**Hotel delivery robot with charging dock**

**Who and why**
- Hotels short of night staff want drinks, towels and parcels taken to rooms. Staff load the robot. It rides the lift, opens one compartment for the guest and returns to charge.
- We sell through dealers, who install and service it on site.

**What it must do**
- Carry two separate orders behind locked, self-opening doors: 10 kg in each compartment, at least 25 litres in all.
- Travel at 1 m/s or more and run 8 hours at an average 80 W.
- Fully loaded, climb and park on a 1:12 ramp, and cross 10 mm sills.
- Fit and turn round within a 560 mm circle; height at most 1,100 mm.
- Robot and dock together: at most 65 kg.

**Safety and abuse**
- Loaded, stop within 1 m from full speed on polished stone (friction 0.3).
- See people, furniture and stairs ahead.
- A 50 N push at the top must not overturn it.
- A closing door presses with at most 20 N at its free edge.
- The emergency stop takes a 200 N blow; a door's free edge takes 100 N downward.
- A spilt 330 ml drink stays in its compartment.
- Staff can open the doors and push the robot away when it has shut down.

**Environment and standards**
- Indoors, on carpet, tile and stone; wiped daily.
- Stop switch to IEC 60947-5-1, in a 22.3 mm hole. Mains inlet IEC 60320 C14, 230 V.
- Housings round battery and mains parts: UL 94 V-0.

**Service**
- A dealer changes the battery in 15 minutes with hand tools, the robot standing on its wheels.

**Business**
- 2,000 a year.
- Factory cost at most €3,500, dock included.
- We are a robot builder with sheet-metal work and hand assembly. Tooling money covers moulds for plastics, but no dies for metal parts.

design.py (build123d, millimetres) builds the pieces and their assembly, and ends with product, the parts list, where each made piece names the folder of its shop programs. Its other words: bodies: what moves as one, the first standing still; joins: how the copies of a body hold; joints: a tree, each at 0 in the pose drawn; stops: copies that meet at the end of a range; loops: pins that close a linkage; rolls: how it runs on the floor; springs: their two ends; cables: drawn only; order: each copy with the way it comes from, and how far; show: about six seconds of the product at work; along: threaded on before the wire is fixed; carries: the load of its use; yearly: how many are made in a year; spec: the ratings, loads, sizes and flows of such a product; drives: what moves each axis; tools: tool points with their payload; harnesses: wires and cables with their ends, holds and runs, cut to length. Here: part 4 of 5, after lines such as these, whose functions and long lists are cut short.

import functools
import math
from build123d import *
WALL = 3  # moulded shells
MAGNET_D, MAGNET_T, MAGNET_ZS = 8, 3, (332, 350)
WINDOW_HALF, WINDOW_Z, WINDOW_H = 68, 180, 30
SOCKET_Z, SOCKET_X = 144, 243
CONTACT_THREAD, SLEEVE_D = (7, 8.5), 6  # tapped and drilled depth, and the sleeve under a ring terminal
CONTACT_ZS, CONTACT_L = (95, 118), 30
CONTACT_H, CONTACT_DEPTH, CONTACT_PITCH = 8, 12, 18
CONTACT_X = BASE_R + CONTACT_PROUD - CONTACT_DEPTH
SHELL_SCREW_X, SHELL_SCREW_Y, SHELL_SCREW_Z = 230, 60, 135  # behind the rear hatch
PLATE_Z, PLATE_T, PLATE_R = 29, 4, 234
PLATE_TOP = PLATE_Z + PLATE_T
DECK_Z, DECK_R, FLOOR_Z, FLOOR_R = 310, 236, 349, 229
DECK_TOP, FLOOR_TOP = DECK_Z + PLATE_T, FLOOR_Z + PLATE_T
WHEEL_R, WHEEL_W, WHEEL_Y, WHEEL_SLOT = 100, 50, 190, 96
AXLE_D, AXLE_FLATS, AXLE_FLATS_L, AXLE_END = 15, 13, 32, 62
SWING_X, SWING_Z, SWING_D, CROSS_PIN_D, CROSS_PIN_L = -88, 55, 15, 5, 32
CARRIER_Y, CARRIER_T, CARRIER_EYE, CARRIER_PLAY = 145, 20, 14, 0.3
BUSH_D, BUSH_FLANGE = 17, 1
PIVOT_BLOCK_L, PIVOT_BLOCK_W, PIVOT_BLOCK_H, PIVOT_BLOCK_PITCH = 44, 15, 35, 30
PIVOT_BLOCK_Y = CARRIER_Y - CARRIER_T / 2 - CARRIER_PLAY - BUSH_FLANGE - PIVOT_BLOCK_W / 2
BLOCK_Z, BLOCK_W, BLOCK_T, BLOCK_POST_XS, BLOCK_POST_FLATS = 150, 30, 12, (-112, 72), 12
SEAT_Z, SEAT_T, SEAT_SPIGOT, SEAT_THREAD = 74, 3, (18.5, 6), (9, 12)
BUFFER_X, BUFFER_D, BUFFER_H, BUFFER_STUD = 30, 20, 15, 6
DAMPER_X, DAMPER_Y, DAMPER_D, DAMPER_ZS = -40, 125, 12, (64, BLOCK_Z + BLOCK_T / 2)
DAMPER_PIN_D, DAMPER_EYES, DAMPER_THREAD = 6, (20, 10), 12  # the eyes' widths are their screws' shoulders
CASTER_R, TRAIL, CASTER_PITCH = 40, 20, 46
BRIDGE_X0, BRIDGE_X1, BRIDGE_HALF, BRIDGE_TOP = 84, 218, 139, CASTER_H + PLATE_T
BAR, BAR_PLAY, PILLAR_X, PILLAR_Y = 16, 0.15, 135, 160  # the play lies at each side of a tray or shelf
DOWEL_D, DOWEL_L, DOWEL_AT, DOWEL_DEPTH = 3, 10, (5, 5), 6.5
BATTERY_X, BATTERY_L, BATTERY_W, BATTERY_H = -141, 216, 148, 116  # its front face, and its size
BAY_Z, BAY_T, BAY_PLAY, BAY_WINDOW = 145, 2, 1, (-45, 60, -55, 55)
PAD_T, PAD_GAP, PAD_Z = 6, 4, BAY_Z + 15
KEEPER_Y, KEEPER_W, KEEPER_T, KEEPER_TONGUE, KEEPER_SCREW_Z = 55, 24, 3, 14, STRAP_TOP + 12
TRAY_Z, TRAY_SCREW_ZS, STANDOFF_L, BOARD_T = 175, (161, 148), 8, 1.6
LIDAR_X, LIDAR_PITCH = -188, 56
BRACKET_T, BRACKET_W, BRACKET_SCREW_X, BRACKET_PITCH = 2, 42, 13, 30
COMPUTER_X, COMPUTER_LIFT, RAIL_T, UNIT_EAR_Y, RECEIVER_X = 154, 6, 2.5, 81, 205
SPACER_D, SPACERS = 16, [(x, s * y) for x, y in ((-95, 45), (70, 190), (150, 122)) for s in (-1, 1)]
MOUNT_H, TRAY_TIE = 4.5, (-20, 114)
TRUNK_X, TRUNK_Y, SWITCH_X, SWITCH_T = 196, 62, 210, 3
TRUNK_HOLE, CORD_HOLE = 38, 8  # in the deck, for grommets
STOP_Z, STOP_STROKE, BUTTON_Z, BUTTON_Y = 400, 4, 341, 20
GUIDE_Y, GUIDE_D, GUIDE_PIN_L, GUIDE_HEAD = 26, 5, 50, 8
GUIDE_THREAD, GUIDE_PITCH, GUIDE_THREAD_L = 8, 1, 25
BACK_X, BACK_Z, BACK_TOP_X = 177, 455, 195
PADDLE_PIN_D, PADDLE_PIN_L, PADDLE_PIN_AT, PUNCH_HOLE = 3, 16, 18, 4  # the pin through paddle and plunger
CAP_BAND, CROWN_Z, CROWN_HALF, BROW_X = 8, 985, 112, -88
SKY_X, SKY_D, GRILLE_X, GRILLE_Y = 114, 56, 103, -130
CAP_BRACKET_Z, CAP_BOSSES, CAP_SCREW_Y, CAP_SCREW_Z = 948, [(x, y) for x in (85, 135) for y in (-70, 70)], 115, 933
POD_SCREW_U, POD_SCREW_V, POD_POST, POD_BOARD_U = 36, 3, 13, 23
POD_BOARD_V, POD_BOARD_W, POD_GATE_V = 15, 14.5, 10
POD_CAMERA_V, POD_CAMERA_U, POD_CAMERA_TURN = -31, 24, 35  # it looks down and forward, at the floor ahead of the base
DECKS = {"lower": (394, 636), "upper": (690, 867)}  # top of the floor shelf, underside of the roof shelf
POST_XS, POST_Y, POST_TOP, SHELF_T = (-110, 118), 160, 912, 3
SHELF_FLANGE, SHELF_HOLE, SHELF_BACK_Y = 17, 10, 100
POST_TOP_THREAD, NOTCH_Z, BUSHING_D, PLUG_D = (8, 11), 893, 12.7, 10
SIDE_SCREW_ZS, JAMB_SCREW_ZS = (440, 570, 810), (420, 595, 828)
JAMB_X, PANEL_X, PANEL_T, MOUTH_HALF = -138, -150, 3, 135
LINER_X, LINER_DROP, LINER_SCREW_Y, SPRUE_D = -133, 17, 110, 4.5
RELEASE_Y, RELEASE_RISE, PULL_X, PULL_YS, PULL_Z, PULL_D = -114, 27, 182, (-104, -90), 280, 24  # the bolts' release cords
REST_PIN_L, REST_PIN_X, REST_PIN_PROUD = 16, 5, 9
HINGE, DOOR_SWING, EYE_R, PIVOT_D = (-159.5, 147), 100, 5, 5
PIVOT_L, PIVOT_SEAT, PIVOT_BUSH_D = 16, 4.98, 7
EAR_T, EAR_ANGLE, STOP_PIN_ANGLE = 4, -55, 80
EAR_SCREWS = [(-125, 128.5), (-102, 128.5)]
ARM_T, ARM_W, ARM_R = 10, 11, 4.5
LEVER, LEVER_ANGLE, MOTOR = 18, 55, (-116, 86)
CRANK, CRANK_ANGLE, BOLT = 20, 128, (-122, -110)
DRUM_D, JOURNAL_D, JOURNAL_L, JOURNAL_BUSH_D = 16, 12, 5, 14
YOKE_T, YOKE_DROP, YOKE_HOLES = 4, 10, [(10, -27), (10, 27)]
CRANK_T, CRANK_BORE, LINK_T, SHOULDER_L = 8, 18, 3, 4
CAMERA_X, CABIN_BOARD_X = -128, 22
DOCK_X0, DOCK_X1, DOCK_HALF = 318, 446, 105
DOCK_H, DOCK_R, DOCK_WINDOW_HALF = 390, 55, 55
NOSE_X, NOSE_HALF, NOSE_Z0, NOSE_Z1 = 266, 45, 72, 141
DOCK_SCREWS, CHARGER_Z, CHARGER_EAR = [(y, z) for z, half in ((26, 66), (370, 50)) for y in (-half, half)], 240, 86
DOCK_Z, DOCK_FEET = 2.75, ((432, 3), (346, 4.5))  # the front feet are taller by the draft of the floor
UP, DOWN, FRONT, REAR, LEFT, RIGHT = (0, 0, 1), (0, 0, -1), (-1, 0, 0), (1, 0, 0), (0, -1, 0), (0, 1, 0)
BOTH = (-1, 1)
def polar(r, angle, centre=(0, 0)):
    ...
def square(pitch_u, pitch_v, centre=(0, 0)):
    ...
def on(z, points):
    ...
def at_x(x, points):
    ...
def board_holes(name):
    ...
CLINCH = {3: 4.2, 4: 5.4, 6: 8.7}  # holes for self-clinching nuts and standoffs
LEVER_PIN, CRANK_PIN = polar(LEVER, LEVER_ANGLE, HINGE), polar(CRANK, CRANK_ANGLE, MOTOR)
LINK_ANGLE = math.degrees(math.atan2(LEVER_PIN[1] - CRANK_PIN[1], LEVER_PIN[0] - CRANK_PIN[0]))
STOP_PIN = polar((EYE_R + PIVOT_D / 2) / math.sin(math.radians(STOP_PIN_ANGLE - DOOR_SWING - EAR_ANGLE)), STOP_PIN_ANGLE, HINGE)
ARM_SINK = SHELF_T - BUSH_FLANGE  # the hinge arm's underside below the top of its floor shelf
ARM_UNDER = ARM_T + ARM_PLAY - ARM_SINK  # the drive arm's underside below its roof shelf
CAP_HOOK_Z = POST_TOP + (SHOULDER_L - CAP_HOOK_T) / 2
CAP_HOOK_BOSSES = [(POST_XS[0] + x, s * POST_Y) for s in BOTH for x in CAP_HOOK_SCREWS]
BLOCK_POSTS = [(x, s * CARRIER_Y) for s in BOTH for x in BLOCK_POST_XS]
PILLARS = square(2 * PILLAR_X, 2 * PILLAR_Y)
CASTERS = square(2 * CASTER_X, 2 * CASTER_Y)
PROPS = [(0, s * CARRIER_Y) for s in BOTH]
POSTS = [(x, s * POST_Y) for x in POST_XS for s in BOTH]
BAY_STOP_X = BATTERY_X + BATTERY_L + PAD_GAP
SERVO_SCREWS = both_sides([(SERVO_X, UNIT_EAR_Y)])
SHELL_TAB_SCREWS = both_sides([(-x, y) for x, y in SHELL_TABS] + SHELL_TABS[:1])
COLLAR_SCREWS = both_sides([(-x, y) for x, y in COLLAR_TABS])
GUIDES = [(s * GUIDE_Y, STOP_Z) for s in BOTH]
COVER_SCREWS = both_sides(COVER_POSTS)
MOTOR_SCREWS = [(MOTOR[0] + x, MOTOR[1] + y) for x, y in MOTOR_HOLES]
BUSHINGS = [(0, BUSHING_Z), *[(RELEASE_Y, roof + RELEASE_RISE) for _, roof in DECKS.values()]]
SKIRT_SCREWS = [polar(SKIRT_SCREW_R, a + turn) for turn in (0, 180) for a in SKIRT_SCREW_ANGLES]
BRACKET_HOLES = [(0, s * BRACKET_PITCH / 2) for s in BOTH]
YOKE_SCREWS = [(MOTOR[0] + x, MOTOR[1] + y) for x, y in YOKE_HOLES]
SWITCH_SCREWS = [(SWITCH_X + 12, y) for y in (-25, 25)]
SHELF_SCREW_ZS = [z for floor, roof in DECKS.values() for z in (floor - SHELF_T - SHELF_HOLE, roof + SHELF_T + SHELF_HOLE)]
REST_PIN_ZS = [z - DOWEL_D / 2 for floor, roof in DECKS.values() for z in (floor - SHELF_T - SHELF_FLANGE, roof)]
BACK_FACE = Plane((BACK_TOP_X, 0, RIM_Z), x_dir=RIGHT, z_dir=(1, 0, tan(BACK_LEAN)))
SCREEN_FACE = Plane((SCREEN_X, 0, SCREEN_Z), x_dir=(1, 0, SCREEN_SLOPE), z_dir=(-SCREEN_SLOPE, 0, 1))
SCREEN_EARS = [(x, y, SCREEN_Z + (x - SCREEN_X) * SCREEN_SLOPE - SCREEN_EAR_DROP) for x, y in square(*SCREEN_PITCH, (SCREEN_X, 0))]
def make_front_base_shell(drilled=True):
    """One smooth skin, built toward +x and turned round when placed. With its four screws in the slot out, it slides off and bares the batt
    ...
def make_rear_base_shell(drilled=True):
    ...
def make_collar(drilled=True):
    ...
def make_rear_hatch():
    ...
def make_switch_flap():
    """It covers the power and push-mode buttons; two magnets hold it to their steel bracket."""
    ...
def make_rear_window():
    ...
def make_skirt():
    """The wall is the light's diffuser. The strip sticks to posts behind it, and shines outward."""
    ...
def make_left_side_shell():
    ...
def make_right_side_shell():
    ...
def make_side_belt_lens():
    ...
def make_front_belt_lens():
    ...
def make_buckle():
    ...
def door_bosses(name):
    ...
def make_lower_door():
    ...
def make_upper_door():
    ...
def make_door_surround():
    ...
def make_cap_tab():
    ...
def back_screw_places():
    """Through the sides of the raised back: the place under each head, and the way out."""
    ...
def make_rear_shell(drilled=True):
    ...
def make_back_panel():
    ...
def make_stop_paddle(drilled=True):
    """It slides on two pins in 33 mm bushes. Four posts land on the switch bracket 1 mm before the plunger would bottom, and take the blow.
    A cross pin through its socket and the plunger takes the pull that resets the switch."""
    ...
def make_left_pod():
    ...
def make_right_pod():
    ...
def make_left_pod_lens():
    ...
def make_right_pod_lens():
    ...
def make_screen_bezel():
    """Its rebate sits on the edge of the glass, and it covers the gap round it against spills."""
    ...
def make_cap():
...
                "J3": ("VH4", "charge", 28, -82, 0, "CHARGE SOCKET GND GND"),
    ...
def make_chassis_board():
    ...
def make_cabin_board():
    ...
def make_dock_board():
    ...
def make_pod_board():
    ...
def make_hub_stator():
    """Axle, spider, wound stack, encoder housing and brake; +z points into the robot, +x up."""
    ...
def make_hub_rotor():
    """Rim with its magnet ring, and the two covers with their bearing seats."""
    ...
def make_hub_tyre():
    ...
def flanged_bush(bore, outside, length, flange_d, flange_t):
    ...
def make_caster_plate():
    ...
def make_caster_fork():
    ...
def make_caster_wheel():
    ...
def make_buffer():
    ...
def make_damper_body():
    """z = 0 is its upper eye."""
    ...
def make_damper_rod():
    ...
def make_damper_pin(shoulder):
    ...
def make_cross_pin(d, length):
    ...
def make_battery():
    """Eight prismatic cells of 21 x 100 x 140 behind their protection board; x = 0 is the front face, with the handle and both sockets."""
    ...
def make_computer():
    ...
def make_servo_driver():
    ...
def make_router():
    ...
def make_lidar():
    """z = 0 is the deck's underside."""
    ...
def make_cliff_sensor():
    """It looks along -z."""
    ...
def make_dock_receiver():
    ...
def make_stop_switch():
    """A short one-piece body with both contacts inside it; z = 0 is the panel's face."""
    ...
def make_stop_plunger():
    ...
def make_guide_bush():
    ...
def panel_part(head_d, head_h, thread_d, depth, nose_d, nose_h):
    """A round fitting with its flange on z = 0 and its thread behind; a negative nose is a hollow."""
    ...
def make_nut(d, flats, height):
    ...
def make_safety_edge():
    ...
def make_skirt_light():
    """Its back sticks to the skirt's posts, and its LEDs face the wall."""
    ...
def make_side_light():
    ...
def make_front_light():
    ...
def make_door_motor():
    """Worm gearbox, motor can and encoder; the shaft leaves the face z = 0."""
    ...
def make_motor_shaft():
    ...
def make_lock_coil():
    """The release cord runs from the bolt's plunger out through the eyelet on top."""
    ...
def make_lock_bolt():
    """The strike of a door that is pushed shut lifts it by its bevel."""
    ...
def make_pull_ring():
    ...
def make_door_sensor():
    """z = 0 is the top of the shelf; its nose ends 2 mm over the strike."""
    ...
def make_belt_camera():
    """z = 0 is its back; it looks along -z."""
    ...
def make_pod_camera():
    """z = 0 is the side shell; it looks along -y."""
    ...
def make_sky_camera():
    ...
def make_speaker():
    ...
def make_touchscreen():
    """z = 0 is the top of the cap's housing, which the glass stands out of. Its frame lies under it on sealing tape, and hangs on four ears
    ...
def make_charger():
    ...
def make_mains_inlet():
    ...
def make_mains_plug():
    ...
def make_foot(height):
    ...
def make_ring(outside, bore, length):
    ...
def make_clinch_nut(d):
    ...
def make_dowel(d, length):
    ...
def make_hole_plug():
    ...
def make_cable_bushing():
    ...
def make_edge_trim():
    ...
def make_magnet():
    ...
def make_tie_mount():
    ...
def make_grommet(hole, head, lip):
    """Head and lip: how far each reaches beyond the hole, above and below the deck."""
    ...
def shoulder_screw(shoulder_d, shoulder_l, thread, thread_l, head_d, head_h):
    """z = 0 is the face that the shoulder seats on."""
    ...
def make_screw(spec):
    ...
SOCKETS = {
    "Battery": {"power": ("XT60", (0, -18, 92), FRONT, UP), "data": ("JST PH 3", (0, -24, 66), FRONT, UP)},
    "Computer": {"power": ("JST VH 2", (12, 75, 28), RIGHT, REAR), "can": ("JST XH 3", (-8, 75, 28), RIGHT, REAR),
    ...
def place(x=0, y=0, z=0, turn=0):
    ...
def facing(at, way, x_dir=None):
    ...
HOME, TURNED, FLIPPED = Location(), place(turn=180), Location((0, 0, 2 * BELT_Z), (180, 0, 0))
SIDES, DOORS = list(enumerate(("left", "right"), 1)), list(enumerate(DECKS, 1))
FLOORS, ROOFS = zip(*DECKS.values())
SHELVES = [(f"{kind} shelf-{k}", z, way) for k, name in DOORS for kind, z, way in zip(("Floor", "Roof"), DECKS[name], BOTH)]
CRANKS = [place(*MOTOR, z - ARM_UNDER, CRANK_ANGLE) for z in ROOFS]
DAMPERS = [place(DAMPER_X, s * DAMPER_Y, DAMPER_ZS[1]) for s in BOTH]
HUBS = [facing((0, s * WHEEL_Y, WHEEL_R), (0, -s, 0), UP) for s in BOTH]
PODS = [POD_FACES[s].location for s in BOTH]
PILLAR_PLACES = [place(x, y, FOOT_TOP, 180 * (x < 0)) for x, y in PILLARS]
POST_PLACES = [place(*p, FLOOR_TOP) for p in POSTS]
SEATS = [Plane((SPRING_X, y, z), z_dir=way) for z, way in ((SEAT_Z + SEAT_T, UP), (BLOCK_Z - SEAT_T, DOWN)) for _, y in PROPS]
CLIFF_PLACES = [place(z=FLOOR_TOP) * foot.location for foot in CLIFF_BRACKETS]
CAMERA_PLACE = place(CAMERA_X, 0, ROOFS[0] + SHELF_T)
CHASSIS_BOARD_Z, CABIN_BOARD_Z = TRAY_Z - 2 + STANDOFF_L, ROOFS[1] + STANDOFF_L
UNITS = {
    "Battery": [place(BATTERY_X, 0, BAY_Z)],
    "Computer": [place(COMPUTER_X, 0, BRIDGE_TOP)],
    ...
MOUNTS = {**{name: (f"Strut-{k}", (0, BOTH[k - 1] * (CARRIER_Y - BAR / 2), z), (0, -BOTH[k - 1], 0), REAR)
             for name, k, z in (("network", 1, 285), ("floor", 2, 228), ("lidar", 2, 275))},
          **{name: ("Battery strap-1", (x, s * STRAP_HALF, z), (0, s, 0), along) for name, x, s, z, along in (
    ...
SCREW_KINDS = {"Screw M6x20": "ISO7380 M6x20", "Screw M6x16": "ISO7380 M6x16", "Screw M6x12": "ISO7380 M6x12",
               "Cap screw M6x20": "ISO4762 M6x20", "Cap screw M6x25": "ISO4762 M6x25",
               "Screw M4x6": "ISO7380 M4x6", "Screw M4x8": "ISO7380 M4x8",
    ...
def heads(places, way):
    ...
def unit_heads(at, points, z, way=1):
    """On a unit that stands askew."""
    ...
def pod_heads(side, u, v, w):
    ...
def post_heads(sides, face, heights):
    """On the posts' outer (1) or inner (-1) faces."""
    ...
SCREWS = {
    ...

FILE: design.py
    **{f"cliff sensor {k}": ("Screw M3x6", unit_heads(UNITS["Cliff sensor"][k - 1], BRACKET_HOLES, 2)) for k in (1, 2)},
    "cliff brackets": ("Screw M3x6", heads(on(FLOOR_TOP + BRACKET_T, CLIFF_BRACKET_SCREWS), UP)),
    "computer": ("Screw M4x6", heads([(COMPUTER_X, s * UNIT_EAR_Y, BRIDGE_TOP + RAIL_T) for s in BOTH], UP)),
    "tray": ("Screw M4x22", [((PILLAR_X, s * (PILLAR_Y + BAR / 2), z), (0, s, 0)) for s in BOTH for z in TRAY_SCREW_ZS]),
    "servo driver": ("Screw M4x6", heads(on(PLATE_TOP + 2, SERVO_SCREWS), UP)),
    "chassis board": ("Screw M3x6", heads([(PILLAR_X + x, y, CHASSIS_BOARD_Z + BOARD_T) for x, y in board_holes("chassis")], UP)),
    "dock receiver": ("Screw M3x6", heads([(RECEIVER_X, s * 26, TRAY_Z + 2) for s in BOTH], UP)),
    "spacers": ("Screw M6x16", heads(on(DECK_Z, SPACERS), DOWN)),
    "lidar": ("Screw M4x12", heads(on(DECK_TOP, square(LIDAR_PITCH, LIDAR_PITCH, (LIDAR_X, 0))), UP)),
    "switch bracket": ("Screw M4x8", heads(on(DECK_TOP + SWITCH_T, SWITCH_SCREWS), UP)),
    "deck": ("Screw M6x16", heads(on(DECK_TOP, PILLARS + PROPS), UP)),
    "skirts": ("Flat screw M4x8", heads(on(PLATE_Z - WALL, SKIRT_SCREWS), DOWN)),
    "contacts": ("Screw M3x8", heads([(CONTACT_X - WALL, s * CONTACT_PITCH / 2, z) for z in CONTACT_ZS for s in BOTH], FRONT)),
    "shell tabs": ("Screw M4x8", heads(on(DECK_TOP + 3.1, SHELL_TAB_SCREWS), UP)),
    "shell wells": ("Screw M4x8", heads([(SHELL_SCREW_X + WALL, s * SHELL_SCREW_Y, SHELL_SCREW_Z) for s in BOTH], REAR)),
    "posts": ("Screw M6x16", heads(on(FLOOR_Z, POSTS), DOWN)),
    "collar": ("Screw M4x8", heads(on(FLOOR_Z - 3.1, COLLAR_SCREWS), DOWN)),
    "cabin floor": ("Screw M6x16", heads(on(FLOOR_TOP, SPACERS), UP)),
    **{f"shelf {k}": ("Screw M4x22", post_heads(BOTH, 1, [z])) for k, z in enumerate(SHELF_SCREW_ZS, 1)},
    "roof 1": ("Flat screw M3x8", heads(on(ROOFS[0], roof_screws() + CAMERA_SCREWS), DOWN)),
    "roof 2": ("Flat screw M3x8", heads(on(ROOFS[1], roof_screws()), DOWN)),
    "belt camera": ("Screw M3x6", unit_heads(UNITS["Belt camera"][0], BRACKET_HOLES, BRACKET_T)),
    **{f"yoke {k}": ("Flat screw M4x20", heads(on(z - YOKE_DROP - YOKE_T, YOKE_SCREWS), DOWN)) for k, z in enumerate(ROOFS, 1)},
    **{f"ear {k}": ("Flat screw M4x8", heads(on(z, EAR_SCREWS), (0, 0, -way))) for k, (_, z, way) in enumerate(SHELVES, 1)},
    **{f"motor {k}": ("Flat screw M4x8", heads(on(z, MOTOR_SCREWS), DOWN)) for k, z in enumerate(ROOFS, 1)},
    "gear covers": ("Screw M3x8", heads([(*p, z - LINER_DROP - WALL) for z in ROOFS for p in COVER_SCREWS], DOWN)),
    "screen": ("Tapping screw 2.9x9.5", heads([(x, y, z - 2) for x, y, z in SCREEN_EARS], DOWN)),
    "cabin board": ("Screw M3x6", heads([(CABIN_BOARD_X + x, y, CABIN_BOARD_Z + BOARD_T) for x, y in board_holes("cabin")], UP)),
    "surround": ("Flat screw M4x30", heads([(JAMB_X, s * POST_Y, z) for s in BOTH for z in JAMB_SCREW_ZS], FRONT)),
    **{f"pod board {k}": ("Tapping screw 2.9x9.5", pod_heads(s, POD_BOARD_U, POD_BOARD_V - 10, POD_BOARD_W))
       for k, s in enumerate(BOTH, 1)},
    **{f"pod camera {k}": ("Screw M3x8", unit_heads(at, [(s * POD_CAMERA_U, 0) for s in BOTH], -WALL - 0.1, -1))
       for k, at in enumerate(UNITS["Pod camera"], 1)},
    **{f"pod {k}": ("Tapping screw 3.5x25", pod_heads(s, POD_SCREW_U, POD_SCREW_V, -WALL - 0.1)) for k, s in enumerate(BOTH, 1)},
    **{f"side shell {k}": ("Tapping screw 3.5x25", post_heads([s], -1, SIDE_SCREW_ZS)) for k, s in enumerate(BOTH, 1)},
    **{f"{name} arms": ("Flat screw M4x8", heads(at_x(PANEL_X + PANEL_T, arm_screws(name)), REAR)) for name in DECKS},
    **{f"{name} strike": ("Screw M4x8", heads(at_x(PANEL_X + PANEL_T, strike_screws(name)), REAR)) for name in DECKS},
    **{f"{name} door": ("Tapping screw 4.2x13", heads(at_x(PANEL_X + PANEL_T, door_bosses(name)), REAR)) for name in DECKS},
    "back plate": ("Screw M4x8", heads([(BACK_X + 2, s * SHELF_BACK_Y, z) for s in BOTH for z in SHELF_SCREW_ZS], REAR)),
    "liners": ("Tapping screw 3.5x9.5", heads(at_x(BACK_X + 2, liner_screws("lower") + liner_screws("upper")), REAR)),
    "cap units": ("Screw M3x6", heads(on(CAP_BRACKET_Z + 4, cap_unit_screws()), UP)),
    "cap bracket": ("Tapping screw 3.5x13", heads(on(CAP_BRACKET_Z, CAP_BOSSES) + on(CAP_HOOK_Z, CAP_HOOK_BOSSES), DOWN)),
    "cap": ("Screw M4x6", heads([(BACK_X + 2, s * CAP_SCREW_Y, CAP_SCREW_Z) for s in BOTH], REAR)),
    "rear shell": ("Screw M3x8", back_screw_places()),
    "dock board": ("Tapping screw 2.9x9.5", heads(at_x(DOCK_BOARD_X + BOARD_T, dock_board_places()), REAR)),
    "inlet": ("Screw M3x8", heads([INLET_FACE.from_local_coords((s * 20, 0, 2)) for s in BOTH], INLET_FACE.z_dir)),
    "charger": ("Tapping screw 3.5x9.5", heads([(DOCK_X1 - 12, 0, CHARGER_Z + s * CHARGER_EAR) for s in BOTH], FRONT)),
    "dock back": ("Tapping screw 3.5x13", heads(at_x(DOCK_BOARD_X + WALL, DOCK_SCREWS), REAR)),
}


def screws_of(kind):
    """Job, place and way of each screw of a kind, in the order of their numbers."""
    return [(job, at, way) for job, (its_kind, places) in SCREWS.items() if its_kind == kind for at, way in places]


def screws(kind):
    return [facing(at, way) * make_screw(SCREW_KINDS[kind]) for _, at, way in screws_of(kind)]


def behind(job, grip):
    """Where a job's screws come out of the sheet, and the way they point."""
    return [(Vector(at) - Vector(way).normalized() * grip, tuple(-Vector(way))) for at, way in SCREWS[job][1]]


# Self-clinching nuts, wherever a sheet is thinner than its screw: the sheet, the size, the places
CLINCHED = [*[(f"Caster bridge-{k}", 6, behind(f"{end} casters", 3 + PLATE_T)) for k, end in enumerate(("front", "rear"), 1)],
            ("Battery plate-1", 4, behind("strap", 2 * BAY_T)), ("Battery strap-1", 4, behind("keepers", KEEPER_T + BAY_T)),
            ("Board tray-1", 3, behind("dock receiver", 4)), ("Board tray-1", 4, behind("tray", BAR + BAR_PLAY + 2)),
            *[(sheet, 4, behind(f"shelf {k + 1}", BAR + BAR_PLAY + SHELF_T) + behind("back plate", 2 + SHELF_T)[k::4])
              for k, (sheet, _, _) in enumerate(SHELVES)],
            *[(f"Roof shelf-{k}", 4, behind(f"yoke {k}", YOKE_T + YOKE_DROP + SHELF_T)) for k in (1, 2)],
            *[(f"Cliff bracket-{k}", 3, behind(f"cliff sensor {k}", 2 + BRACKET_T)) for k in (1, 2)],
            ("Camera bracket-1", 3, behind("roof 1", SHELF_T + BRACKET_T)[-2:]),
            *[(f"Strike-{k}", 4, behind(f"{name} strike", PANEL_T + 2)) for k, name in DOORS],
            ("Cap bracket-1", 3, behind("cap units", 4)), ("Cap bracket-1", 4, behind("cap", 4)),
            ("Back plate-1", 3, behind("rear shell", WALL + 2))]


def nuts_of(d):
    """Sheet, place and way of each clinch nut of a size, in the order of their numbers."""
    return [(sheet, at, way) for sheet, size, places in CLINCHED if size == d for at, way in places]


def clinch_nuts(d):
    return copies(make_clinch_nut(d), [facing(at, way) for _, at, way in nuts_of(d)])


# Hole plugs: what each sits in, where, and the way it faces
PLUGGED = [*[(f"{name.title()} liner-1", at, way) for name in DECKS for at, way in liner_plugs(name)],
           *[("Deck-1", at, UP) for at in on(DECK_TOP, COLLAR_SCREWS)]]


def copies(piece, places):
    return [at * piece for at in places]


if __name__ == "__main__":
    arm_faces = [(z + (ARM_T - ARM_SINK if way < 0 else -ARM_UNDER), way) for _, z, way in SHELVES]
    pivot_pins, stop_pins = ([facing((*p, z), (0, 0, way)) for z, way in arm_faces] for p in (HINGE, STOP_PIN))
    pivot_bushes = [facing((*HINGE, z + way * SHELF_T), (0, 0, -way)) for _, z, way in SHELVES]
    shoulders = [facing((*p, z - ARM_UNDER), DOWN) for z in ROOFS for p in (CRANK_PIN, LEVER_PIN)] + [place(*p, POST_TOP)
        for p in POSTS[:2]]
    swing_bushes = [facing((SWING_X, s * (PIVOT_BLOCK_Y + PIVOT_BLOCK_W / 2), SWING_Z), (0, s, 0)) for s in BOTH]
    buffers = [facing((BUFFER_X, y, z), way) for z, way in ((PLATE_TOP, UP), (BLOCK_Z, DOWN)) for _, y in PROPS]
    rest_pins = [facing((x + REST_PIN_X, y - math.copysign(BAR / 2 + REST_PIN_PROUD, y), z), (0, y, 0))
                 for x, y in POSTS for z in REST_PIN_ZS]
    dowels = [at * place(*DOWEL_AT, DOWEL_DEPTH - DOWEL_L) for at in PILLAR_PLACES + POST_PLACES]
    yoke_bushes = [place(*MOTOR, z - YOKE_DROP) for z in ROOFS]
    hub_bearings = [hub * place(z=z) for hub in HUBS for z in (-22, 13)]
    lower_pins, upper_pins = ([facing((DAMPER_X, s * (DAMPER_Y + eye / 2), z), (0, -s, 0)) for s in BOTH]
                              for z, eye in zip(DAMPER_ZS, DAMPER_EYES))
    cover_posts = [place(*p, z - LINER_DROP) for z in ROOFS for p in COVER_SCREWS]
    assembly = Compound(children=[
        place(z=PLATE_Z) * make_bottom_plate(),  # Bottom plate-1
        *copies(make_caster_bridge(), (TURNED, HOME)),  # Caster bridge
        *copies(make_caster_plate(), [place(*p) for p in CASTERS]),  # Caster plate
        *copies(make_caster_fork(), [place(*p) for p in CASTERS]),  # Caster fork
        *copies(make_caster_wheel(), [facing((x + TRAIL, y, CASTER_R), RIGHT) for x, y in CASTERS]),  # Caster wheel
        *copies(make_pillar(), PILLAR_PLACES),  # Pillar
        *copies(make_dowel(DOWEL_D, DOWEL_L), dowels),  # Dowel
        *copies(make_pivot_block(), [place(SWING_X, s * PIVOT_BLOCK_Y, PLATE_TOP, 90 - s * 90) for s in BOTH]),  # Pivot block
        *copies(flanged_bush(SWING_D + 0.06, BUSH_D + 0.04, 11, BUSH_D + 6, BUSH_FLANGE), swing_bushes),  # Swing bush
        facing((SWING_X, -CARRIER_Y - CARRIER_T / 2, SWING_Z), RIGHT, UP) * make_swing_shaft(),  # Swing shaft-1
        *copies(make_wheel_carrier(), [place(*p) for p in PROPS]),  # Wheel carrier
        *copies(make_cross_pin(CROSS_PIN_D, CROSS_PIN_L), [place(SWING_X, y, SEAT_Z - CROSS_PIN_L) for _, y in PROPS]),  # Cross pin
        *copies(make_axle_clamp(), [place(*p, WHEEL_R + AXLE_FLATS / 2) for p in PROPS]),  # Axle clamp
        *copies(make_spring_seat(), [seat.location for seat in SEATS]),  # Spring seat
        *copies(make_suspension_spring(), [seat.location for seat in SEATS[:2]]),  # Suspension spring
        *copies(make_buffer(), buffers),  # Rubber buffer
        *copies(make_block_post(), [place(*p, PLATE_TOP, 90) for p in BLOCK_POSTS]),  # Block post
        *copies(make_hub_stator(), HUBS),  # Hub stator
        *copies(make_hub_rotor(), HUBS),  # Hub rotor
        *copies(make_hub_tyre(), HUBS),  # Hub tyre
        *copies(make_ring(20.4, AXLE_D, 9), hub_bearings),  # Hub bearing inner
        *copies(make_ring(32, 20.5, 9), hub_bearings),  # Hub bearing outer
        *copies(make_spring_block(), [place(*p, BLOCK_Z) for p in PROPS]),  # Spring block
        *copies(make_strut(), [place(*p, BLOCK_Z + BLOCK_T) for p in PROPS]),  # Strut
        *copies(make_damper_body(), DAMPERS),  # Damper body
        *copies(make_damper_rod(), DAMPERS),  # Damper rod
        *copies(make_damper_pin(DAMPER_EYES[0]), lower_pins),  # Lower damper screw
        *copies(make_damper_pin(DAMPER_EYES[1]), upper_pins),  # Upper damper screw
        HOME * make_battery_plate(),  # Battery plate-1
        *copies(make_battery(), UNITS["Battery"]),  # Battery
        *copies(make_battery_pad(), [facing((BAY_STOP_X, s * KEEPER_Y, PAD_Z), FRONT, UP) for s in BOTH]),  # Battery pad
        *copies(make_battery_keeper(), [facing((BATTERY_X, s * KEEPER_Y, BAY_Z), FRONT, LEFT) for s in BOTH]),  # Battery keeper
        HOME * make_battery_strap(),  # Battery strap-1
        *copies(make_router(), UNITS["Router"]),  # Router
        *copies(make_cliff_sensor(), UNITS["Cliff sensor"]),  # Cliff sensor
        *copies(make_computer(), UNITS["Computer"]),  # Computer
        place(PILLAR_X, 0, TRAY_Z) * make_board_tray(),  # Board tray-1
        *copies(make_servo_driver(), UNITS["Servo driver"]),  # Servo driver
        *copies(make_ring(CLINCH[3], 3, STANDOFF_L), [place(PILLAR_X + x, y, TRAY_Z - 2) for x, y in board_holes("chassis")]),  # Standoff
        place(PILLAR_X, 0, CHASSIS_BOARD_Z) * make_chassis_board(),  # Chassis board-1
        *copies(make_dock_receiver(), UNITS["Dock receiver"]),  # Dock receiver
        *copies(make_tie_mount(), [facing(*mount[1:]) for mount in MOUNTS.values()]),  # Tie mount
        place(z=DECK_Z) * make_deck(),  # Deck-1
        *copies(make_grommet(TRUNK_HOLE, 2, 2), [place(TRUNK_X, s * TRUNK_Y, DECK_Z) for s in BOTH]),  # Grommet
        *copies(make_grommet(CORD_HOLE, 1.5, 0.5), [place(PULL_X, y, DECK_Z) for y in PULL_YS]),  # Cord grommet
        *copies(make_lidar(), UNITS["Lidar"]),  # Lidar
        *copies(make_slot_spacer(), [place(*p, DECK_TOP) for p in SPACERS]),  # Slot spacer
        place(z=DECK_TOP) * make_slot_baffle(),  # Slot baffle-1
        HOME * make_switch_bracket(),  # Switch bracket-1
        facing((SWITCH_X, 0, STOP_Z), REAR) * make_stop_switch(),  # Stop switch-1
        facing((SWITCH_X, 0, STOP_Z), REAR, UP) * make_stop_plunger(),  # Stop plunger-1
        facing((SWITCH_X - SWITCH_T, 0, STOP_Z), FRONT) * make_nut(22, 27, 5),  # Stop nut-1
        HOME * make_stop_paddle(),  # Stop paddle-1
        place(SWITCH_X + PADDLE_PIN_AT, 0, STOP_Z - PADDLE_PIN_L / 2) * make_cross_pin(PADDLE_PIN_D, PADDLE_PIN_L),  # Paddle pin-1
        *copies(make_guide_bush(), [facing(at, REAR) for at in at_x(SWITCH_X, GUIDES)]),  # Guide bush
        *copies(make_dowel(GUIDE_D, GUIDE_PIN_L), [facing(at, REAR) for at in at_x(SWITCH_X - GUIDE_THREAD_L, GUIDES)]),  # Guide pin
        *copies(panel_part(18, 2, 16, 20, 12, 1.5), [facing((SWITCH_X, s * BUTTON_Y, BUTTON_Z), REAR) for s in BOTH]),  # Button
        *copies(make_nut(16, 19, 3), [facing((SWITCH_X - SWITCH_T, s * BUTTON_Y, BUTTON_Z), FRONT) for s in BOTH]),  # Button nut
        *copies(make_skirt(), (TURNED, HOME)),  # Skirt
        *copies(make_skirt_light(), UNITS["Skirt light"]),  # Skirt light
        TURNED * make_front_base_shell(),  # Front base shell-1
        HOME * make_rear_base_shell(),  # Rear base shell-1
        *copies(make_charge_contact(), [place(CONTACT_X, 0, z) for z in CONTACT_ZS]),  # Charge contact
        *copies(make_ring(SLEEVE_D, 3.2, WALL), [facing((CONTACT_X, -CONTACT_PITCH / 2, z), FRONT) for z in CONTACT_ZS]),  # Contact sleeve
        facing((SOCKET_X + WALL, 0, SOCKET_Z), REAR) * panel_part(20, 5, 12, 14, 9, -4),  # Charge socket-1
        facing((SOCKET_X, 0, SOCKET_Z), FRONT) * make_nut(12, 14, 2.5),  # Socket nut-1
        *copies(make_safety_edge(), UNITS["Safety edge"]),  # Safety edge
        HOME * make_rear_hatch(),  # Rear hatch-1
        HOME * make_rear_window(),  # Rear window-1
        HOME * make_switch_flap(),  # Switch flap-1
        *copies(make_magnet(), [facing((SWITCH_X, 0, z), REAR) for z in MAGNET_ZS]),  # Flap magnet
        place(z=FLOOR_Z) * make_cabin_floor(),  # Cabin floor-1
        TURNED * make_collar(),  # Collar-1
        *copies(make_cliff_bracket(), CLIFF_PLACES),  # Cliff bracket
        *copies(make_post(), POST_PLACES),  # Post
        *copies(make_dowel(DOWEL_D, REST_PIN_L), rest_pins),  # Rest pin
        *copies(make_floor_shelf(), [place(z=z) for z in FLOORS]),  # Floor shelf
        *copies(make_roof_shelf(), [place(z=z) for z in ROOFS]),  # Roof shelf
        *copies(make_door_motor(), UNITS["Door motor"]),  # Door motor
        *copies(make_motor_shaft(), [place(*MOTOR, z, CRANK_ANGLE) for z in ROOFS]),  # Motor shaft
        *copies(make_clutch_drum(), [crank * facing((0, 0, 0), DOWN, REAR) for crank in CRANKS]),  # Clutch drum
        *copies(make_crank_yoke(), [place(*MOTOR, z - YOKE_DROP - YOKE_T) for z in ROOFS]),  # Crank yoke
        *copies(flanged_bush(JOURNAL_D + 0.04, JOURNAL_BUSH_D + 0.04, YOKE_T, CRANK_BORE + 2, BUSH_FLANGE), yoke_bushes),  # Yoke bush
        *copies(make_ring(8, 4.2, YOKE_DROP), [place(*p, z - YOKE_DROP) for z in ROOFS for p in YOKE_SCREWS]),  # Yoke spacer
        *copies(make_crank(), CRANKS),  # Crank
        *copies(make_ring(CRANK_BORE + 0.06, DRUM_D - 0.06, CRANK_T), CRANKS),  # Tolerance ring
        *copies(make_link(), [place(*CRANK_PIN, z - ARM_UNDER - SHOULDER_L + 0.05, LINK_ANGLE) for z in ROOFS]),  # Link
        *copies(shoulder_screw(PIVOT_D - 0.05, SHOULDER_L, 4, 6, 9, 2), shoulders),  # Shoulder screw
        *copies(make_hinge_ear(), [place(z=z + way * (SHELF_T + EAR_T / 2) - EAR_T / 2) for _, z, way in SHELVES]),  # Hinge ear
        *copies(make_lock_coil(), UNITS["Lock coil"]),  # Lock coil
        *copies(make_lock_bolt(), UNITS["Lock coil"]),  # Lock bolt
        *copies(make_door_sensor(), UNITS["Door sensor"]),  # Door sensor
        CAMERA_PLACE * make_camera_bracket(),  # Camera bracket-1
        *copies(make_belt_camera(), UNITS["Belt camera"]),  # Belt camera
        *copies(make_ring(CLINCH[3], 3, STANDOFF_L), [place(CABIN_BOARD_X + x, y, ROOFS[1]) for x, y in board_holes("cabin")]),  # Standoff
        place(CABIN_BOARD_X, 0, CABIN_BOARD_Z) * make_cabin_board(),  # Cabin board-1
        HOME * make_door_surround(),  # Door surround-1
        HOME * make_lower_seal(),  # Lower seal-1
        HOME * make_upper_seal(),  # Upper seal-1
        HOME * make_lower_finger_guard(),  # Lower finger guard-1
        HOME * make_upper_finger_guard(),  # Upper finger guard-1
        *copies(make_front_light(), UNITS["Front light"]),  # Front light
        *copies(make_front_belt_lens(), (HOME, FLIPPED)),  # Front belt lens
        HOME * make_buckle(),  # Buckle-1
        HOME * make_cap_tab(),  # Cap tab-1
        HOME * make_lower_door(),  # Lower door-1
        HOME * make_upper_door(),  # Upper door-1
        HOME * make_lower_door_panel(),  # Lower door panel-1
        HOME * make_upper_door_panel(),  # Upper door panel-1
        *copies(make_hinge_arm(), [place(z=z - ARM_SINK) for z in FLOORS]),  # Hinge arm
        *copies(make_drive_arm(), [place(z=z - ARM_UNDER) for z in ROOFS]),  # Drive arm
        *copies(make_strike(), [place(0, BOLT[1], z) for z in ROOFS]),  # Strike
        *copies(flanged_bush(PIVOT_D + 0.04, PIVOT_BUSH_D + 0.04, EAR_T, 2 * EYE_R, BUSH_FLANGE), pivot_bushes),  # Pivot bush
        *copies(make_dowel(PIVOT_D, PIVOT_L), pivot_pins),  # Pivot pin
        *copies(make_dowel(PIVOT_D, PIVOT_L), stop_pins),  # Stop pin
        HOME * make_left_side_shell(),  # Left side shell-1
        HOME * make_right_side_shell(),  # Right side shell-1
        *copies(make_side_light(), UNITS["Side light"]),  # Side light
        *copies(make_side_belt_lens(), (HOME, FLIPPED)),  # Side belt lens
        PODS[0] * make_left_pod(),  # Left pod-1
        PODS[1] * make_right_pod(),  # Right pod-1
        PODS[0] * make_left_pod_lens(),  # Left pod lens-1
        PODS[1] * make_right_pod_lens(),  # Right pod lens-1
        *copies(make_pod_board(), [pod * place(0, POD_BOARD_V, POD_BOARD_W) for pod in PODS]),  # Pod board
        *copies(make_pod_camera(), UNITS["Pod camera"]),  # Pod camera
        HOME * make_lower_gasket(),  # Lower gasket-1
        HOME * make_upper_gasket(),  # Upper gasket-1
        HOME * make_lower_liner(),  # Lower liner-1
        HOME * make_upper_liner(),  # Upper liner-1
        *copies(make_ring(CLINCH[3], 3, LINER_DROP + SHELF_T), cover_posts),  # Cover standoff
        *copies(make_gear_cover(), [place(z=z - LINER_DROP - WALL) for z in ROOFS]),  # Gear cover
        *copies(make_pull_ring(), [facing((PULL_X, y, PULL_Z), RIGHT) for y in PULL_YS]),  # Pull ring
        HOME * make_back_plate(),  # Back plate-1
        *copies(make_hole_plug(), [facing(at, way) for _, at, way in PLUGGED]),  # Hole plug
        *copies(make_cable_bushing(), [facing(at, REAR) for at in at_x(BACK_X + 2, BUSHINGS)]),  # Cable bushing
        place(BACK_X, 0, NOTCH_Z) * make_edge_trim(),  # Edge trim-1
        HOME * make_cap(),  # Cap-1
        HOME * make_cap_bracket(),  # Cap bracket-1
        *copies(make_cap_hook(), [place(*p, CAP_HOOK_Z) for p in POSTS[:2]]),  # Cap hook
        HOME * make_card_pad(),  # Card pad-1
        place(SKY_X, 0, CROWN_Z - 1) * make_sky_window(),  # Sky window-1

        *copies(make_sky_camera(), UNITS["Sky camera"]),  # Sky camera
        place(GRILLE_X, GRILLE_Y, CAP_BRACKET_Z + 2, 90) * make_speaker(),  # Speaker-1
        *copies(make_touchscreen(), UNITS["Touchscreen"]),  # Touchscreen
        SCREEN_FACE.location * make_screen_bezel(),  # Screen bezel-1
        HOME * make_rear_shell(),  # Rear shell-1
        BACK_FACE.offset(-2 * WALL).location * make_back_panel(),  # Back panel-1
        HOME * make_dock_housing(),  # Dock housing-1
        HOME * make_dock_back(),  # Dock back-1
        HOME * make_dock_window(),  # Dock window-1
        facing((DOCK_BOARD_X, 0, WINDOW_Z + 8), REAR, UP) * make_dock_board(),  # Dock board-1
        *copies(make_charger(), UNITS["Charger"]),  # Charger
        *copies(panel_part(13, 2, 8, 22, 6, NOSE_X - CONTACT_X - CONTACT_DEPTH - 2), [facing((NOSE_X, 0, z), FRONT) for z in CONTACT_ZS]),  # Dock pin
        *copies(make_nut(8, 13, 4), [facing((NOSE_X + WALL, 0, z), REAR) for z in CONTACT_ZS]),  # Pin nut
        INLET_FACE.location * make_mains_inlet(),  # Mains inlet-1
        *copies(make_nut(3, 5.5, 2.4), [INLET_FACE.location * place(s * 20, 0, -WALL - 2.45) for s in BOTH]),  # Inlet nut
        INLET_FACE.location * make_mains_plug(),  # Mains plug-1
        *copies(make_foot(DOCK_FEET[0][1]), [place(DOCK_FEET[0][0], s * 75, DOCK_FEET[0][1]) for s in BOTH]),  # Rear foot
        *copies(make_foot(DOCK_FEET[1][1]), [place(DOCK_FEET[1][0], s * 75, DOCK_FEET[1][1]) for s in BOTH]),  # Front foot
        *copies(make_foot(DOCK_FEET[1][1]), [facing(at, FRONT) for at in at_x(DOCK_X1 + WALL, square(170, 260, (0, DOCK_H / 2)))]),  # Wall bumper
        *clinch_nuts(3),  # Clinch nut M3
        *clinch_nuts(4),  # Clinch nut M4
        *clinch_nuts(6),  # Clinch nut M6
        *screws("Screw M6x20"),  # Screw M6x20
        *screws("Screw M6x16"),  # Screw M6x16
        *screws("Screw M6x12"),  # Screw M6x12
        *screws("Cap screw M6x20"),  # Cap screw M6x20
        *screws("Cap screw M6x25"),  # Cap screw M6x25
        *screws("Screw M4x6"),  # Screw M4x6
        *screws("Screw M4x8"),  # Screw M4x8
        *screws("Screw M4x12"),  # Screw M4x12
        *screws("Screw M4x16"),  # Screw M4x16
        *screws("Screw M4x22"),  # Screw M4x22
        *screws("Screw M3x6"),  # Screw M3x6
        *screws("Screw M3x8"),  # Screw M3x8
        *screws("Flat screw M3x8"),  # Flat screw M3x8
        *screws("Flat screw M4x8"),  # Flat screw M4x8
        *screws("Flat screw M4x20"),  # Flat screw M4x20
        *screws("Flat screw M4x30"),  # Flat screw M4x30
        *screws("Tapping screw 2.9x9.5"),  # Tapping screw 2.9x9.5
        *screws("Tapping screw 3.5x9.5"),  # Tapping screw 3.5x9.5
        *screws("Tapping screw 3.5x13"),  # Tapping screw 3.5x13
        *screws("Tapping screw 3.5x25"),  # Tapping screw 3.5x25
        *screws("Tapping screw 4.2x13"),  # Tapping screw 4.2x13
    ])


# ---------------------------------------------------------------- wiring
#
# Rails   VBAT    battery, 25.6 V, 18 A at most, to the chassis board
#         VMID    VBAT by a 15 A fuse and the first stop relay
#         VDRIVE  VMID by the second stop relay, after a precharge, 13 A at most, to the servo driver
#         VPUSH   VBAT or RESERVE, the battery's output that stays on when it shuts down at 10%, each by a diode; 2 A fuse, 0.8 A
#         VBRAKE  VMID, or VPUSH by the push-mode button, each by a diode; 2 A fuse, 0.8 A: it holds both wheel brakes off
#         +24V    VBAT by a 5 A fuse and the power button, 4 A: the 12 V converter, VCABIN and SAFE
#         SAFE    +24V by the stop switch's first contact, 0.5 A: the relay coils and VDOOR
#         VDOOR   SAFE by a 1 A fuse, 0.45 A, up the trunk: the door motors
#         VCABIN  +24V by a 3 A fuse, 1.7 A, up the trunk: the head's 12 V converter, and by a 1 A fuse (VLOCK) locks and door sensors
#         +12V    chassis board, 2.5 A: computer, lidar, router; cabin board, 1.9 A: touchscreen; on each, by a 1 A fuse (VLED), the lights
#         +5V     chassis board, 0.1 A: cliff sensors, dock receiver; touchscreen's hub, 1.3 A: the four cameras
#         +3V3    on both boards, 0.05 A: controller, CAN, door encoders, safety edges
#         CHARGE  29.2 V, 6 A: inlet, charger, 7.5 A fuse, dock relay, pins and contacts, diode, 7.5 A fuse, VBAT
#         SOCKET  a cable charger, by a diode of its own and the same fuse, VBAT
# Hub motors and their encoders: servo driver, by the wheel harnesses. Their brakes: chassis board, by the brake leads.
# Computer, servo driver, the battery's coulomb counter and both boards share one CAN bus.
# Door motors, their encoders, locks, bolt switches and door sensors: cabin board, by the cabin and upper door harnesses.
# Lidar and router: computer, by Ethernet. Cameras: touchscreen's hub, and one USB cable down to the computer.
# Cliff sensors, safety edges and dock receiver: chassis board.
# The stop: its second contact takes ENABLE from the servo driver, which brakes into the battery. Its first cuts the door motors at once,
# and the relay coils, which capacitors hold for 1 s; then the drives are dead and the springs set the brakes.
# The tyres limit the stop. Loaded, from 1.2 m/s, it takes 0.57 m and 0.95 s at friction 0.4, and 0.72 m at 0.3; with 0.12 m of delay
# that lies within the 0.97 m that the cliff sensors see ahead of the front casters.
# The push-mode button feeds the brakes and switches their return itself: it needs neither the stop rail, the power button nor the controller.

def socket(unit, name, k=1):
    kind, at, out, row = SOCKETS[unit][name]
    mouth = Plane(UNITS[unit][k - 1] * facing(at, out, row))
    return {"on": f"{unit}-{k}", "by": kind, "at": list(mouth.origin), "out": list(mouth.z_dir), "row": list(mouth.x_dir)}


def header(board, ref, k=1):
    return {"board": f"{board.title()} board-{k}", "ref": ref}


def terminal(copy, by, at, out, row=UP, **more):
    return {"on": copy, "by": by, "at": list(at), "out": list(out), "row": list(row), **more}


def tie(copy, at, along):
    return {"tie": copy, "at": list(at), "along": list(along)}


def breakout(at, along):
    return {"at": list(at), "along": list(along)}


COLOURS = {"GND": "black", "VBAT": "red", "VDRIVE": "red", "+24V": "red", "+29V": "red", "CHARGE": "red", "DOCK": "red", "VKEY": "brown",
           "VLOCK": "red", "VLED": "yellow", "RETURN": "black", "SOCKET": "orange", "VBRAKE": "red", "VDOOR": "brown",
           "+12V": "yellow", "+5V": "orange", "+3V3": "orange", "CANH": "white", "CANL": "green"}
SIGNALS = ("blue", "grey", "violet", "white", "green", "brown", "pink", "yellow")


def strands(board, ref, pins, to, size, amps, to_pins=range(1, 9)):
    """Wires from some pins of a board's connector to another end."""
    nets = HEADERS[board][ref][5].split()
    return [[nets[pin - 1], f"{ref}.{pin}", f"{to}.{other}", f"{size} {COLOURS.get(nets[pin - 1], SIGNALS[pin - 1])}", amps]
            for pin, other in zip(pins, to_pins)]


def harness(name, after, ends, runs, wires=(), cables=(), **holds):
    return {"name": name, "after": after, "ends": ends, "holds": holds, "runs": runs, "wires": list(wires), "cables": list(cables)}


def covered(cover, *via):
    return {"via": list(via), "cover": cover}


def lead(name, after, board, ref, pins, end, size, amps, *way, **holds):
    """A sleeved lead from a board to one unit."""
    return harness(name, after, {ref: header(board, ref), "unit": end}, [covered("sleeve", ref, *way, "unit")],
                   strands(board, ref, range(1, pins + 1), "unit", size, amps), **holds)


def patch(name, after, kind, d, amps, a, b, *way, **holds):
    """A ready-made cable."""
    return harness(name, after, {"a": a, "b": b}, [["a", *way, "b"]], cables=[{"kind": kind, "d": d, "from": "a", "to": "b", "amps": amps}],
                   **holds)


def on_mount(name, r):
    _, at, way, along = MOUNTS[name]
    return tie(f"Tie mount-{list(MOUNTS).index(name) + 1}", Vector(at) + Vector(way) * (MOUNT_H + r), along)


def on_shelf(k, r):
    return tie("Roof shelf-1", (*SHELF_TIES[k], ROOFS[0] + SHELF_T + r), REAR)


def trunk_ties(s, r):
    return {f"back{k}": tie("Back plate-1", (BACK_X + 2 + r, s * TRUNK_Y, z), UP) for k, z in enumerate(TRUNK_TIE_ZS, 1)}


def hub_outlet(s, x):
    return x, s * (WHEEL_Y - AXLE_END - 5), WHEEL_R + 16


def wheel_harness(k, side):
    s = BOTH[k - 1]
    ends = {"motor": terminal(f"Hub stator-{k}", "lead", hub_outlet(s, -4), UP, RIGHT, pitch=1),
            "phases": socket("Servo driver", f"{side} phases"), "encoder": socket("Servo driver", f"{side} encoder")}
    wires = [[net, f"motor.{n}", f"phases.{n}", f"AWG18 silicone {colour}", 7]
             for n, (net, colour) in enumerate(zip("UVW", ("yellow", "green", "blue")), 1)]
    wires += [[net, f"motor.{n + 3}", f"encoder.{n}", f"AWG28 silicone {SIGNALS[n - 1]}", 0.05]
              for n, net in enumerate("5V 0V A B HU HV HW NTC".split(), 1)]
    runs = [covered("braid", "motor", 150, [-8, s * 120, 180], [-38, s * 95, 192], "strap", 48, "fork"), ["fork", 70, "phases"],
            ["fork", 80, "encoder"]]
    return harness(f"{side.title()} wheel", CHASSIS_OPEN, ends, runs, wires, strap=on_mount(f"{side} wheel", 3.6),
                   fork=breakout((-34, s * 68, 118), (1, -s, -0.5)))


def brake_lead(k, side, ref, tail):
    s = BOTH[k - 1]
    return harness(f"{side.title()} brake", CHASSIS_OPEN,
                   {ref: header("chassis", ref), "brake": terminal(f"Hub stator-{k}", "lead", hub_outlet(s, 6), UP, RIGHT, pitch=2)},
                   [covered("sleeve", "brake", 180, [14, s * 112, 182], [55, s * 110, 202], "tray", tail, [146, s * 108, 196],
                            [112, s * 66, 232], ref)],
                   strands("chassis", ref, (1, 2), "brake", "AWG24 silicone", 0.4),
                   tray=tie("Board tray-1", (PILLAR_X + TRAY_TIE[0], s * TRAY_TIE[1], TRAY_Z + 2), REAR))


def floor_harness(k, name, ref, light, *way, **holds):
    """Down a pillar to a skirt light, and over the caster bridge to the safety edge; at the rear also to the cliff sensor."""
    s = BOTH[k - 1]
    ends = {ref: header("chassis", ref), "light": socket("Skirt light", light, k), "edge": socket("Safety edge", "all", k)}
    runs = [covered("braid", ref, *way, "top", 56, "foot"), covered("twisted", "foot", 100, [s * 158, 178, 95], "light"),
            covered("sleeve", "foot", 175, [s * 175, 135, 118], [s * 208, 90, 116], "bridge"),
            covered("twisted", "bridge", 105, [s * 210, -10, 108], [s * 208, -6, 78], "edge")]
    wires = strands("chassis", ref, (1, 2), "light", "AWG26", 0.2) + strands("chassis", ref, (3, 4), "edge", "AWG26", 0.01)
    if s > 0:
        ends["cliff"] = socket("Cliff sensor", "all", 3)
        runs += [covered("twisted", "bridge", 90, [209, 4, 98], "cliff")]
        wires += strands("chassis", ref, (5, 6, 7), "cliff", "AWG26", 0.02)
    ties = {hold: tie(f"Pillar-{2 * k}", (s * (PILLAR_X + BAR / 2 + 2.2), PILLAR_Y, z), UP) for hold, z in (("top", 195), ("foot", 140))}
    return harness(name, CHASSIS_OPEN, ends, runs, wires, bridge=on_mount(f"bridge {k}", 1.8), **ties, **holds)


def lock_wires(ref):
    return strands("cabin", ref, (1, 2, 3, 4), "lock", "AWG26", 0.4) + strands("cabin", ref, (5, 6, 7), "sensor", "AWG26", 0.02)


def cabin_harness(k, side, gear_ref, light_ref, gear, tails, wires):
    """Down a rear post to the lower door's gear, and to the belt lights of that side. It is laid while the bay over that door is open."""
    s, post = BOTH[k - 1], f"Post-{k + 2}"
    ends = {**{ref: {**header("cabin", ref), "after": "Cabin board-1"} for ref in (gear_ref, light_ref)}, **gear,
            "side": socket("Side light", "power", k), "front": socket("Front light", "power", k)}
    runs = [[gear_ref, 55, "fork"], [light_ref, 45, "fork"], covered("braid", "fork", 145, [90, s * 150, 905], "top", 133, "foot", 175,
        [70, s * 158, 666], [45, s * 135, 663], "shelf"),
            *tails, covered("twisted", "shelf", 115, [-35, s * 62, 648], "nose", 115, "front"),
            covered("twisted", "foot", 165, [60, s * 160, 664], [10, s * 150, 662], "side")]
    wires = [*wires, *strands("cabin", light_ref, (1, 2), "side", "AWG26", 0.2),
             *strands("cabin", light_ref, (3, 4), "front", "AWG26", 0.05)]
    return harness(f"{side.title()} cabin", BAY_OPEN, ends, runs, wires, fork=breakout((45, s * 95, 910), RIGHT),
                   shelf=on_shelf(k - 1, 2.4), nose=on_shelf(k + 1, 1.2),
                   **{name: tie(post, (POST_XS[1] - BAR / 2 - 2.6, s * POST_Y, z), UP) for name, z in (("top", 850), ("foot", 720))})


CHASSIS_OPEN, DECK_ON, CABIN_OPEN, BACK_ON, DOCK_OPEN = "@rear skirt", "@deck", "@right side", "@switches", "Inlet nut-2"
BAY_OPEN, BATTERY_IN = "@shelf 2", "Battery keeper-2"
MAINS = [(1, "L", "brown"), (2, "N", "blue"), (3, "PE", "green-yellow")]
TRUNK_AMPS = (1.7, 1.7, 0.05, 0.05, 0.45, 0.45)
UP_THE_BACK = ["back1", 133, "back2", 133, "back3", 113, "back4"]
PLUG_TAIL = INLET_FACE.from_local_coords((30, -11, 10))

HARNESSES = [
    *[wheel_harness(k, side) for k, side in SIDES],
    brake_lead(*SIDES[0], "J14", 185), brake_lead(*SIDES[1], "J15", 175),
    lead("Drive power", CHASSIS_OPEN, "chassis", "J2", 2, socket("Servo driver", "power"), "AWG16 silicone", 13,
         215, [150, -84, 232], [55, -90, 212], "strap", 115, [40, -55, 118], strap=on_mount("drive", 3.2)),
    harness("Computer", CHASSIS_OPEN, {"J5": header("chassis", "J5"), "power": socket("Computer", "power"),
                                       "can": socket("Computer", "can")},
            [covered("sleeve", "J5", 125, [168, 108, 218], [170, 134, 195], "fork"), ["fork", 50, "power"],
             covered("twisted", "fork", 55, "can")],
            strands("chassis", "J5", (1, 2), "power", "AWG22", 1.5) + strands("chassis", "J5", (3, 4, 5), "can", "AWG26", 0.05),
            fork=breakout((160, 120, 158), (0, 1, 1))),
    lead("Router power", CHASSIS_OPEN, "chassis", "J7", 2, socket("Router", "power"), "AWG24", 0.35, 170, [86, 45, 235], [80, 84, 226],
         "strap", 80, strap=on_mount("router power", 2)),
    patch("Router network", CHASSIS_OPEN, "Cat6 slim patch cable", 3.8, 0.05, socket("Computer", "router"), socket("Router", "lan"), 100,
          [104, 122, 130], [76, 123, 128], "block", 170, [55, 118, 215], [15, 97, 234], block=on_mount("router", 2)),
    lead("Dock receiver", CHASSIS_OPEN, "chassis", "J10", 3, socket("Dock receiver", "all"), "AWG26", 0.02, 85, [196, 26, 214]),
    floor_harness(1, "Front floor", "J9", "start", 160, [85, 95, 222], [55, 128, 228], "strut", 190, [-110, 136, 232], [-146, 146, 224],
                  strut=on_mount("floor", 2)),
    floor_harness(2, "Rear floor", "J11", "end", 160, [165, 85, 232], [150, 140, 228]),
    harness("Front cliff", "@cabin frame",
            {"J12": header("chassis", "J12"),
             **{side: {**socket("Cliff sensor", "all", k), "keyed": f"labelled {side}"} for k, side in SIDES}},
            [covered("braid", "J12", 220, [184, 45, 270], [190, 54, 312], [180, 55, 352], "floor1", 122, "floor2", 88, "floor3"),
             *[covered("twisted", "floor3", 110, [-78, s * 45, 372], side) for (_, side), s in zip(SIDES, BOTH)]],
            strands("chassis", "J12", (1, 2, 3), "left", "AWG26", 0.02) + strands("chassis", "J12", (4, 5, 6), "right", "AWG26", 0.02),
            **{f"floor{k}": on_mount(f"cliff {k}", 2) for k in (1, 2, 3)}),
    harness("Battery data", CHASSIS_OPEN, {"J13": header("chassis", "J13"), "pack": {**socket("Battery", "data"), "after": BATTERY_IN}},
            [covered("twisted", "J13", 130, [86, -62, 228], [72, -84, 232], "rear", 144, "front", 150, [-185, -60, 214], "pack")],
            strands("chassis", "J13", (1, 2), "pack", "AWG26", 0.05) + strands("chassis", "J13", (3,), "pack", "AWG24", 0.8, [3]),
            rear=on_mount("data rear", 1.6), front=on_mount("data front", 1.6)),
    harness("Battery", CHASSIS_OPEN, {"J1": header("chassis", "J1"), "pack": {**socket("Battery", "power"), "after": BATTERY_IN}},
            [covered("sleeve", "J1", 120, [80, -82, 248], "rear", 144, "front", 175, [-200, -55, 242], "pack")],
            strands("chassis", "J1", (1, 2), "pack", "AWG14 silicone", 18),
            rear=on_mount("power rear", 4), front=on_mount("power front", 4)),
    harness("Lidar and servo", DECK_ON, {"J8": header("chassis", "J8"), "lidar": socket("Lidar", "power"),
                                         "servo": {**socket("Servo driver", "can"), "keyed": "red housing, labelled"}},
            [covered("sleeve", "J8", 180, [95, 100, 250], [55, 128, 272], "strut", 230, [-70, 115, 284], [-100, 30, 284], "lidar"),
             covered("twisted", "J8", 120, [90, 90, 208], [48, 88, 198], "strap", 120, [40, 55, 115], "servo")],
            strands("chassis", "J8", (1, 2), "lidar", "AWG24", 0.25) + strands("chassis", "J8", (3, 4, 5, 6), "servo", "AWG26", 0.05),
            strut=on_mount("lidar", 2), strap=on_mount("servo", 1.8)),
    patch("Lidar network", DECK_ON, "Cat6 slim patch cable", 3.8, 0.05, socket("Computer", "lidar"), socket("Lidar", "lan"),
          280, [104, -130, 135], [98, -142, 210], [65, -135, 280], "strut", 205, [-75, -110, 290], [-98, -35, 288],
          strut=on_mount("network", 2)),
    harness("Charge", "@rear base",
            {"J3": header("chassis", "J3"), "socket": terminal("Charge socket-1", "solder", (SOCKET_X + WALL - 14, 0, SOCKET_Z), FRONT,
                pitch=5, after="Socket nut-1"),
                                     **{name: terminal(f"Charge contact-{k}", "ring M3", (CONTACT_X - WALL, -CONTACT_PITCH / 2, z), LEFT,
                                                       FRONT, after="Socket nut-1")
                                        for k, (name, z) in enumerate(zip(("minus", "plus"), CONTACT_ZS), 1)}},
            [covered("braid", "J3", 140, [185, -78, 228], [216, -62, 200], "fork"), ["fork", 80, [212, -22, 132], "socket"],
             ["fork", 56, "plus"], ["fork", 80, "minus"]],
            [*strands("chassis", "J3", (1,), "plus", "AWG18", 6), *strands("chassis", "J3", (2, 3), "socket", "AWG18", 6),
             *strands("chassis", "J3", (4,), "minus", "AWG18", 6)],
            fork=breakout((220, -52, 155), UP)),
    cabin_harness(*SIDES[0], "J5", "J9", {"lock": socket("Lock coil", "all"), "sensor": socket("Door sensor", "all")},
                  [["shelf", 110, "lock"], ["shelf", 108, [-50, -92, 652], "sensor"]], lock_wires("J5")),
    cabin_harness(*SIDES[1], "J3", "J10", {"motor": socket("Door motor", "all")}, [["shelf", 40, "motor"]],
                  strands("cabin", "J3", range(1, 7), "motor", "AWG26", 0.25)),
    lead("Screen power", CABIN_OPEN, "cabin", "J2", 2, socket("Touchscreen", "power"), "AWG22", 1.4, 135, [60, -2, 915], [25, -12, 915]),
    lead("Upper door motor", CABIN_OPEN, "cabin", "J4", 6, socket("Door motor", "all", 2), "AWG26", 0.4, 85, [-4, 74, 908],
         [-8, 90, 892]),
    harness("Upper door lock", CABIN_OPEN,
            {"J6": header("cabin", "J6"), "lock": socket("Lock coil", "all", 2), "sensor": socket("Door sensor", "all", 2)},
            [covered("sleeve", "J6", 85, [-18, -82, 904], "fork"), ["fork", 48, "lock"], ["fork", 48, "sensor"]], lock_wires("J6"),
            fork=breakout((-60, -98, 886), REAR)),
    *[lead(f"{side.title()} pod light", CABIN_OPEN, "cabin", ref, 2, header("pod", "J1", k), "AWG26", 0.05, 185 + 10 * s, [0, s * 100, 916],
           [0, s * 152, 900]) for (k, side), s, ref in zip(SIDES, BOTH, ("J7", "J8"))],
    *[patch(f"{side.title()} pod camera", CABIN_OPEN, "USB cable", 3, 0.4, socket("Pod camera", "usb", k), socket("Touchscreen", side),
            195, [-24, s * 168, 865], [-45, s * 150, 903], [-35, s * 100, 915]) for (k, side), s in zip(SIDES, BOTH)],
    harness("Switches", BACK_ON,
            {"J4": header("chassis", "J4"),
             "stop": terminal("Stop switch-1", "solder", (SWITCH_X - 14, *polar(11, 225, (0, STOP_Z))), (0, -1, -1), REAR, pitch=2.5),
             **{name: terminal(f"Button-{k}", "solder", (SWITCH_X - 20, s * BUTTON_Y, BUTTON_Z), FRONT, pitch=5)
                for k, (name, s) in enumerate(zip(("power", "push"), BOTH), 1)}},
            [covered("braid", "J4", 160, [160, -35, 255], [190, -53, 295], "fork"), ["fork", 70, [174, -38, 352], "power"],
             ["fork", 125, [168, -35, 360], [168, 5, 345], "push"], ["fork", 85, "stop"]],
            [*strands("chassis", "J4", (1, 2), "power", "AWG20", 4), *strands("chassis", "J4", (3, 4, 5, 6), "stop", "AWG22", 0.5),
             *strands("chassis", "J4", (7, 8), "push", "AWG22", 0.8)],
            fork=breakout((190, -53, 326), UP)),
    harness("Trunk", BACK_ON, {"a": header("chassis", "J6"), "b": header("cabin", "J1")},
            [["a", 305, [192, -48, 255], [200, -69, 312], *UP_THE_BACK, 215, [176, -60, 905], [120, -52, 922], [72, -46, 915], "b"]],
            cables=[{"kind": "3x2x0.34 twisted pair CAN cable", "d": 5.6, "from": "a", "to": "b",
                     "cores": [["VCABIN>" * (n == 1) + net, str(n), str(n), COLOURS[net], amps]
                               for n, (net, amps) in enumerate(zip(HEADERS["cabin"]["J1"][5].split(), TRUNK_AMPS), 1)]}],
            **trunk_ties(-1, 3)),
    patch("Head data", BACK_ON, "USB cable", 4, 0.1, socket("Computer", "head"), socket("Touchscreen", "base"),
          375, [192, 120, 165], [196, 90, 245], [199, 67, 312], *UP_THE_BACK, 255, [178, 62, 906], [110, 45, 906], [40, 34, 912],
          **trunk_ties(1, 2.2)),
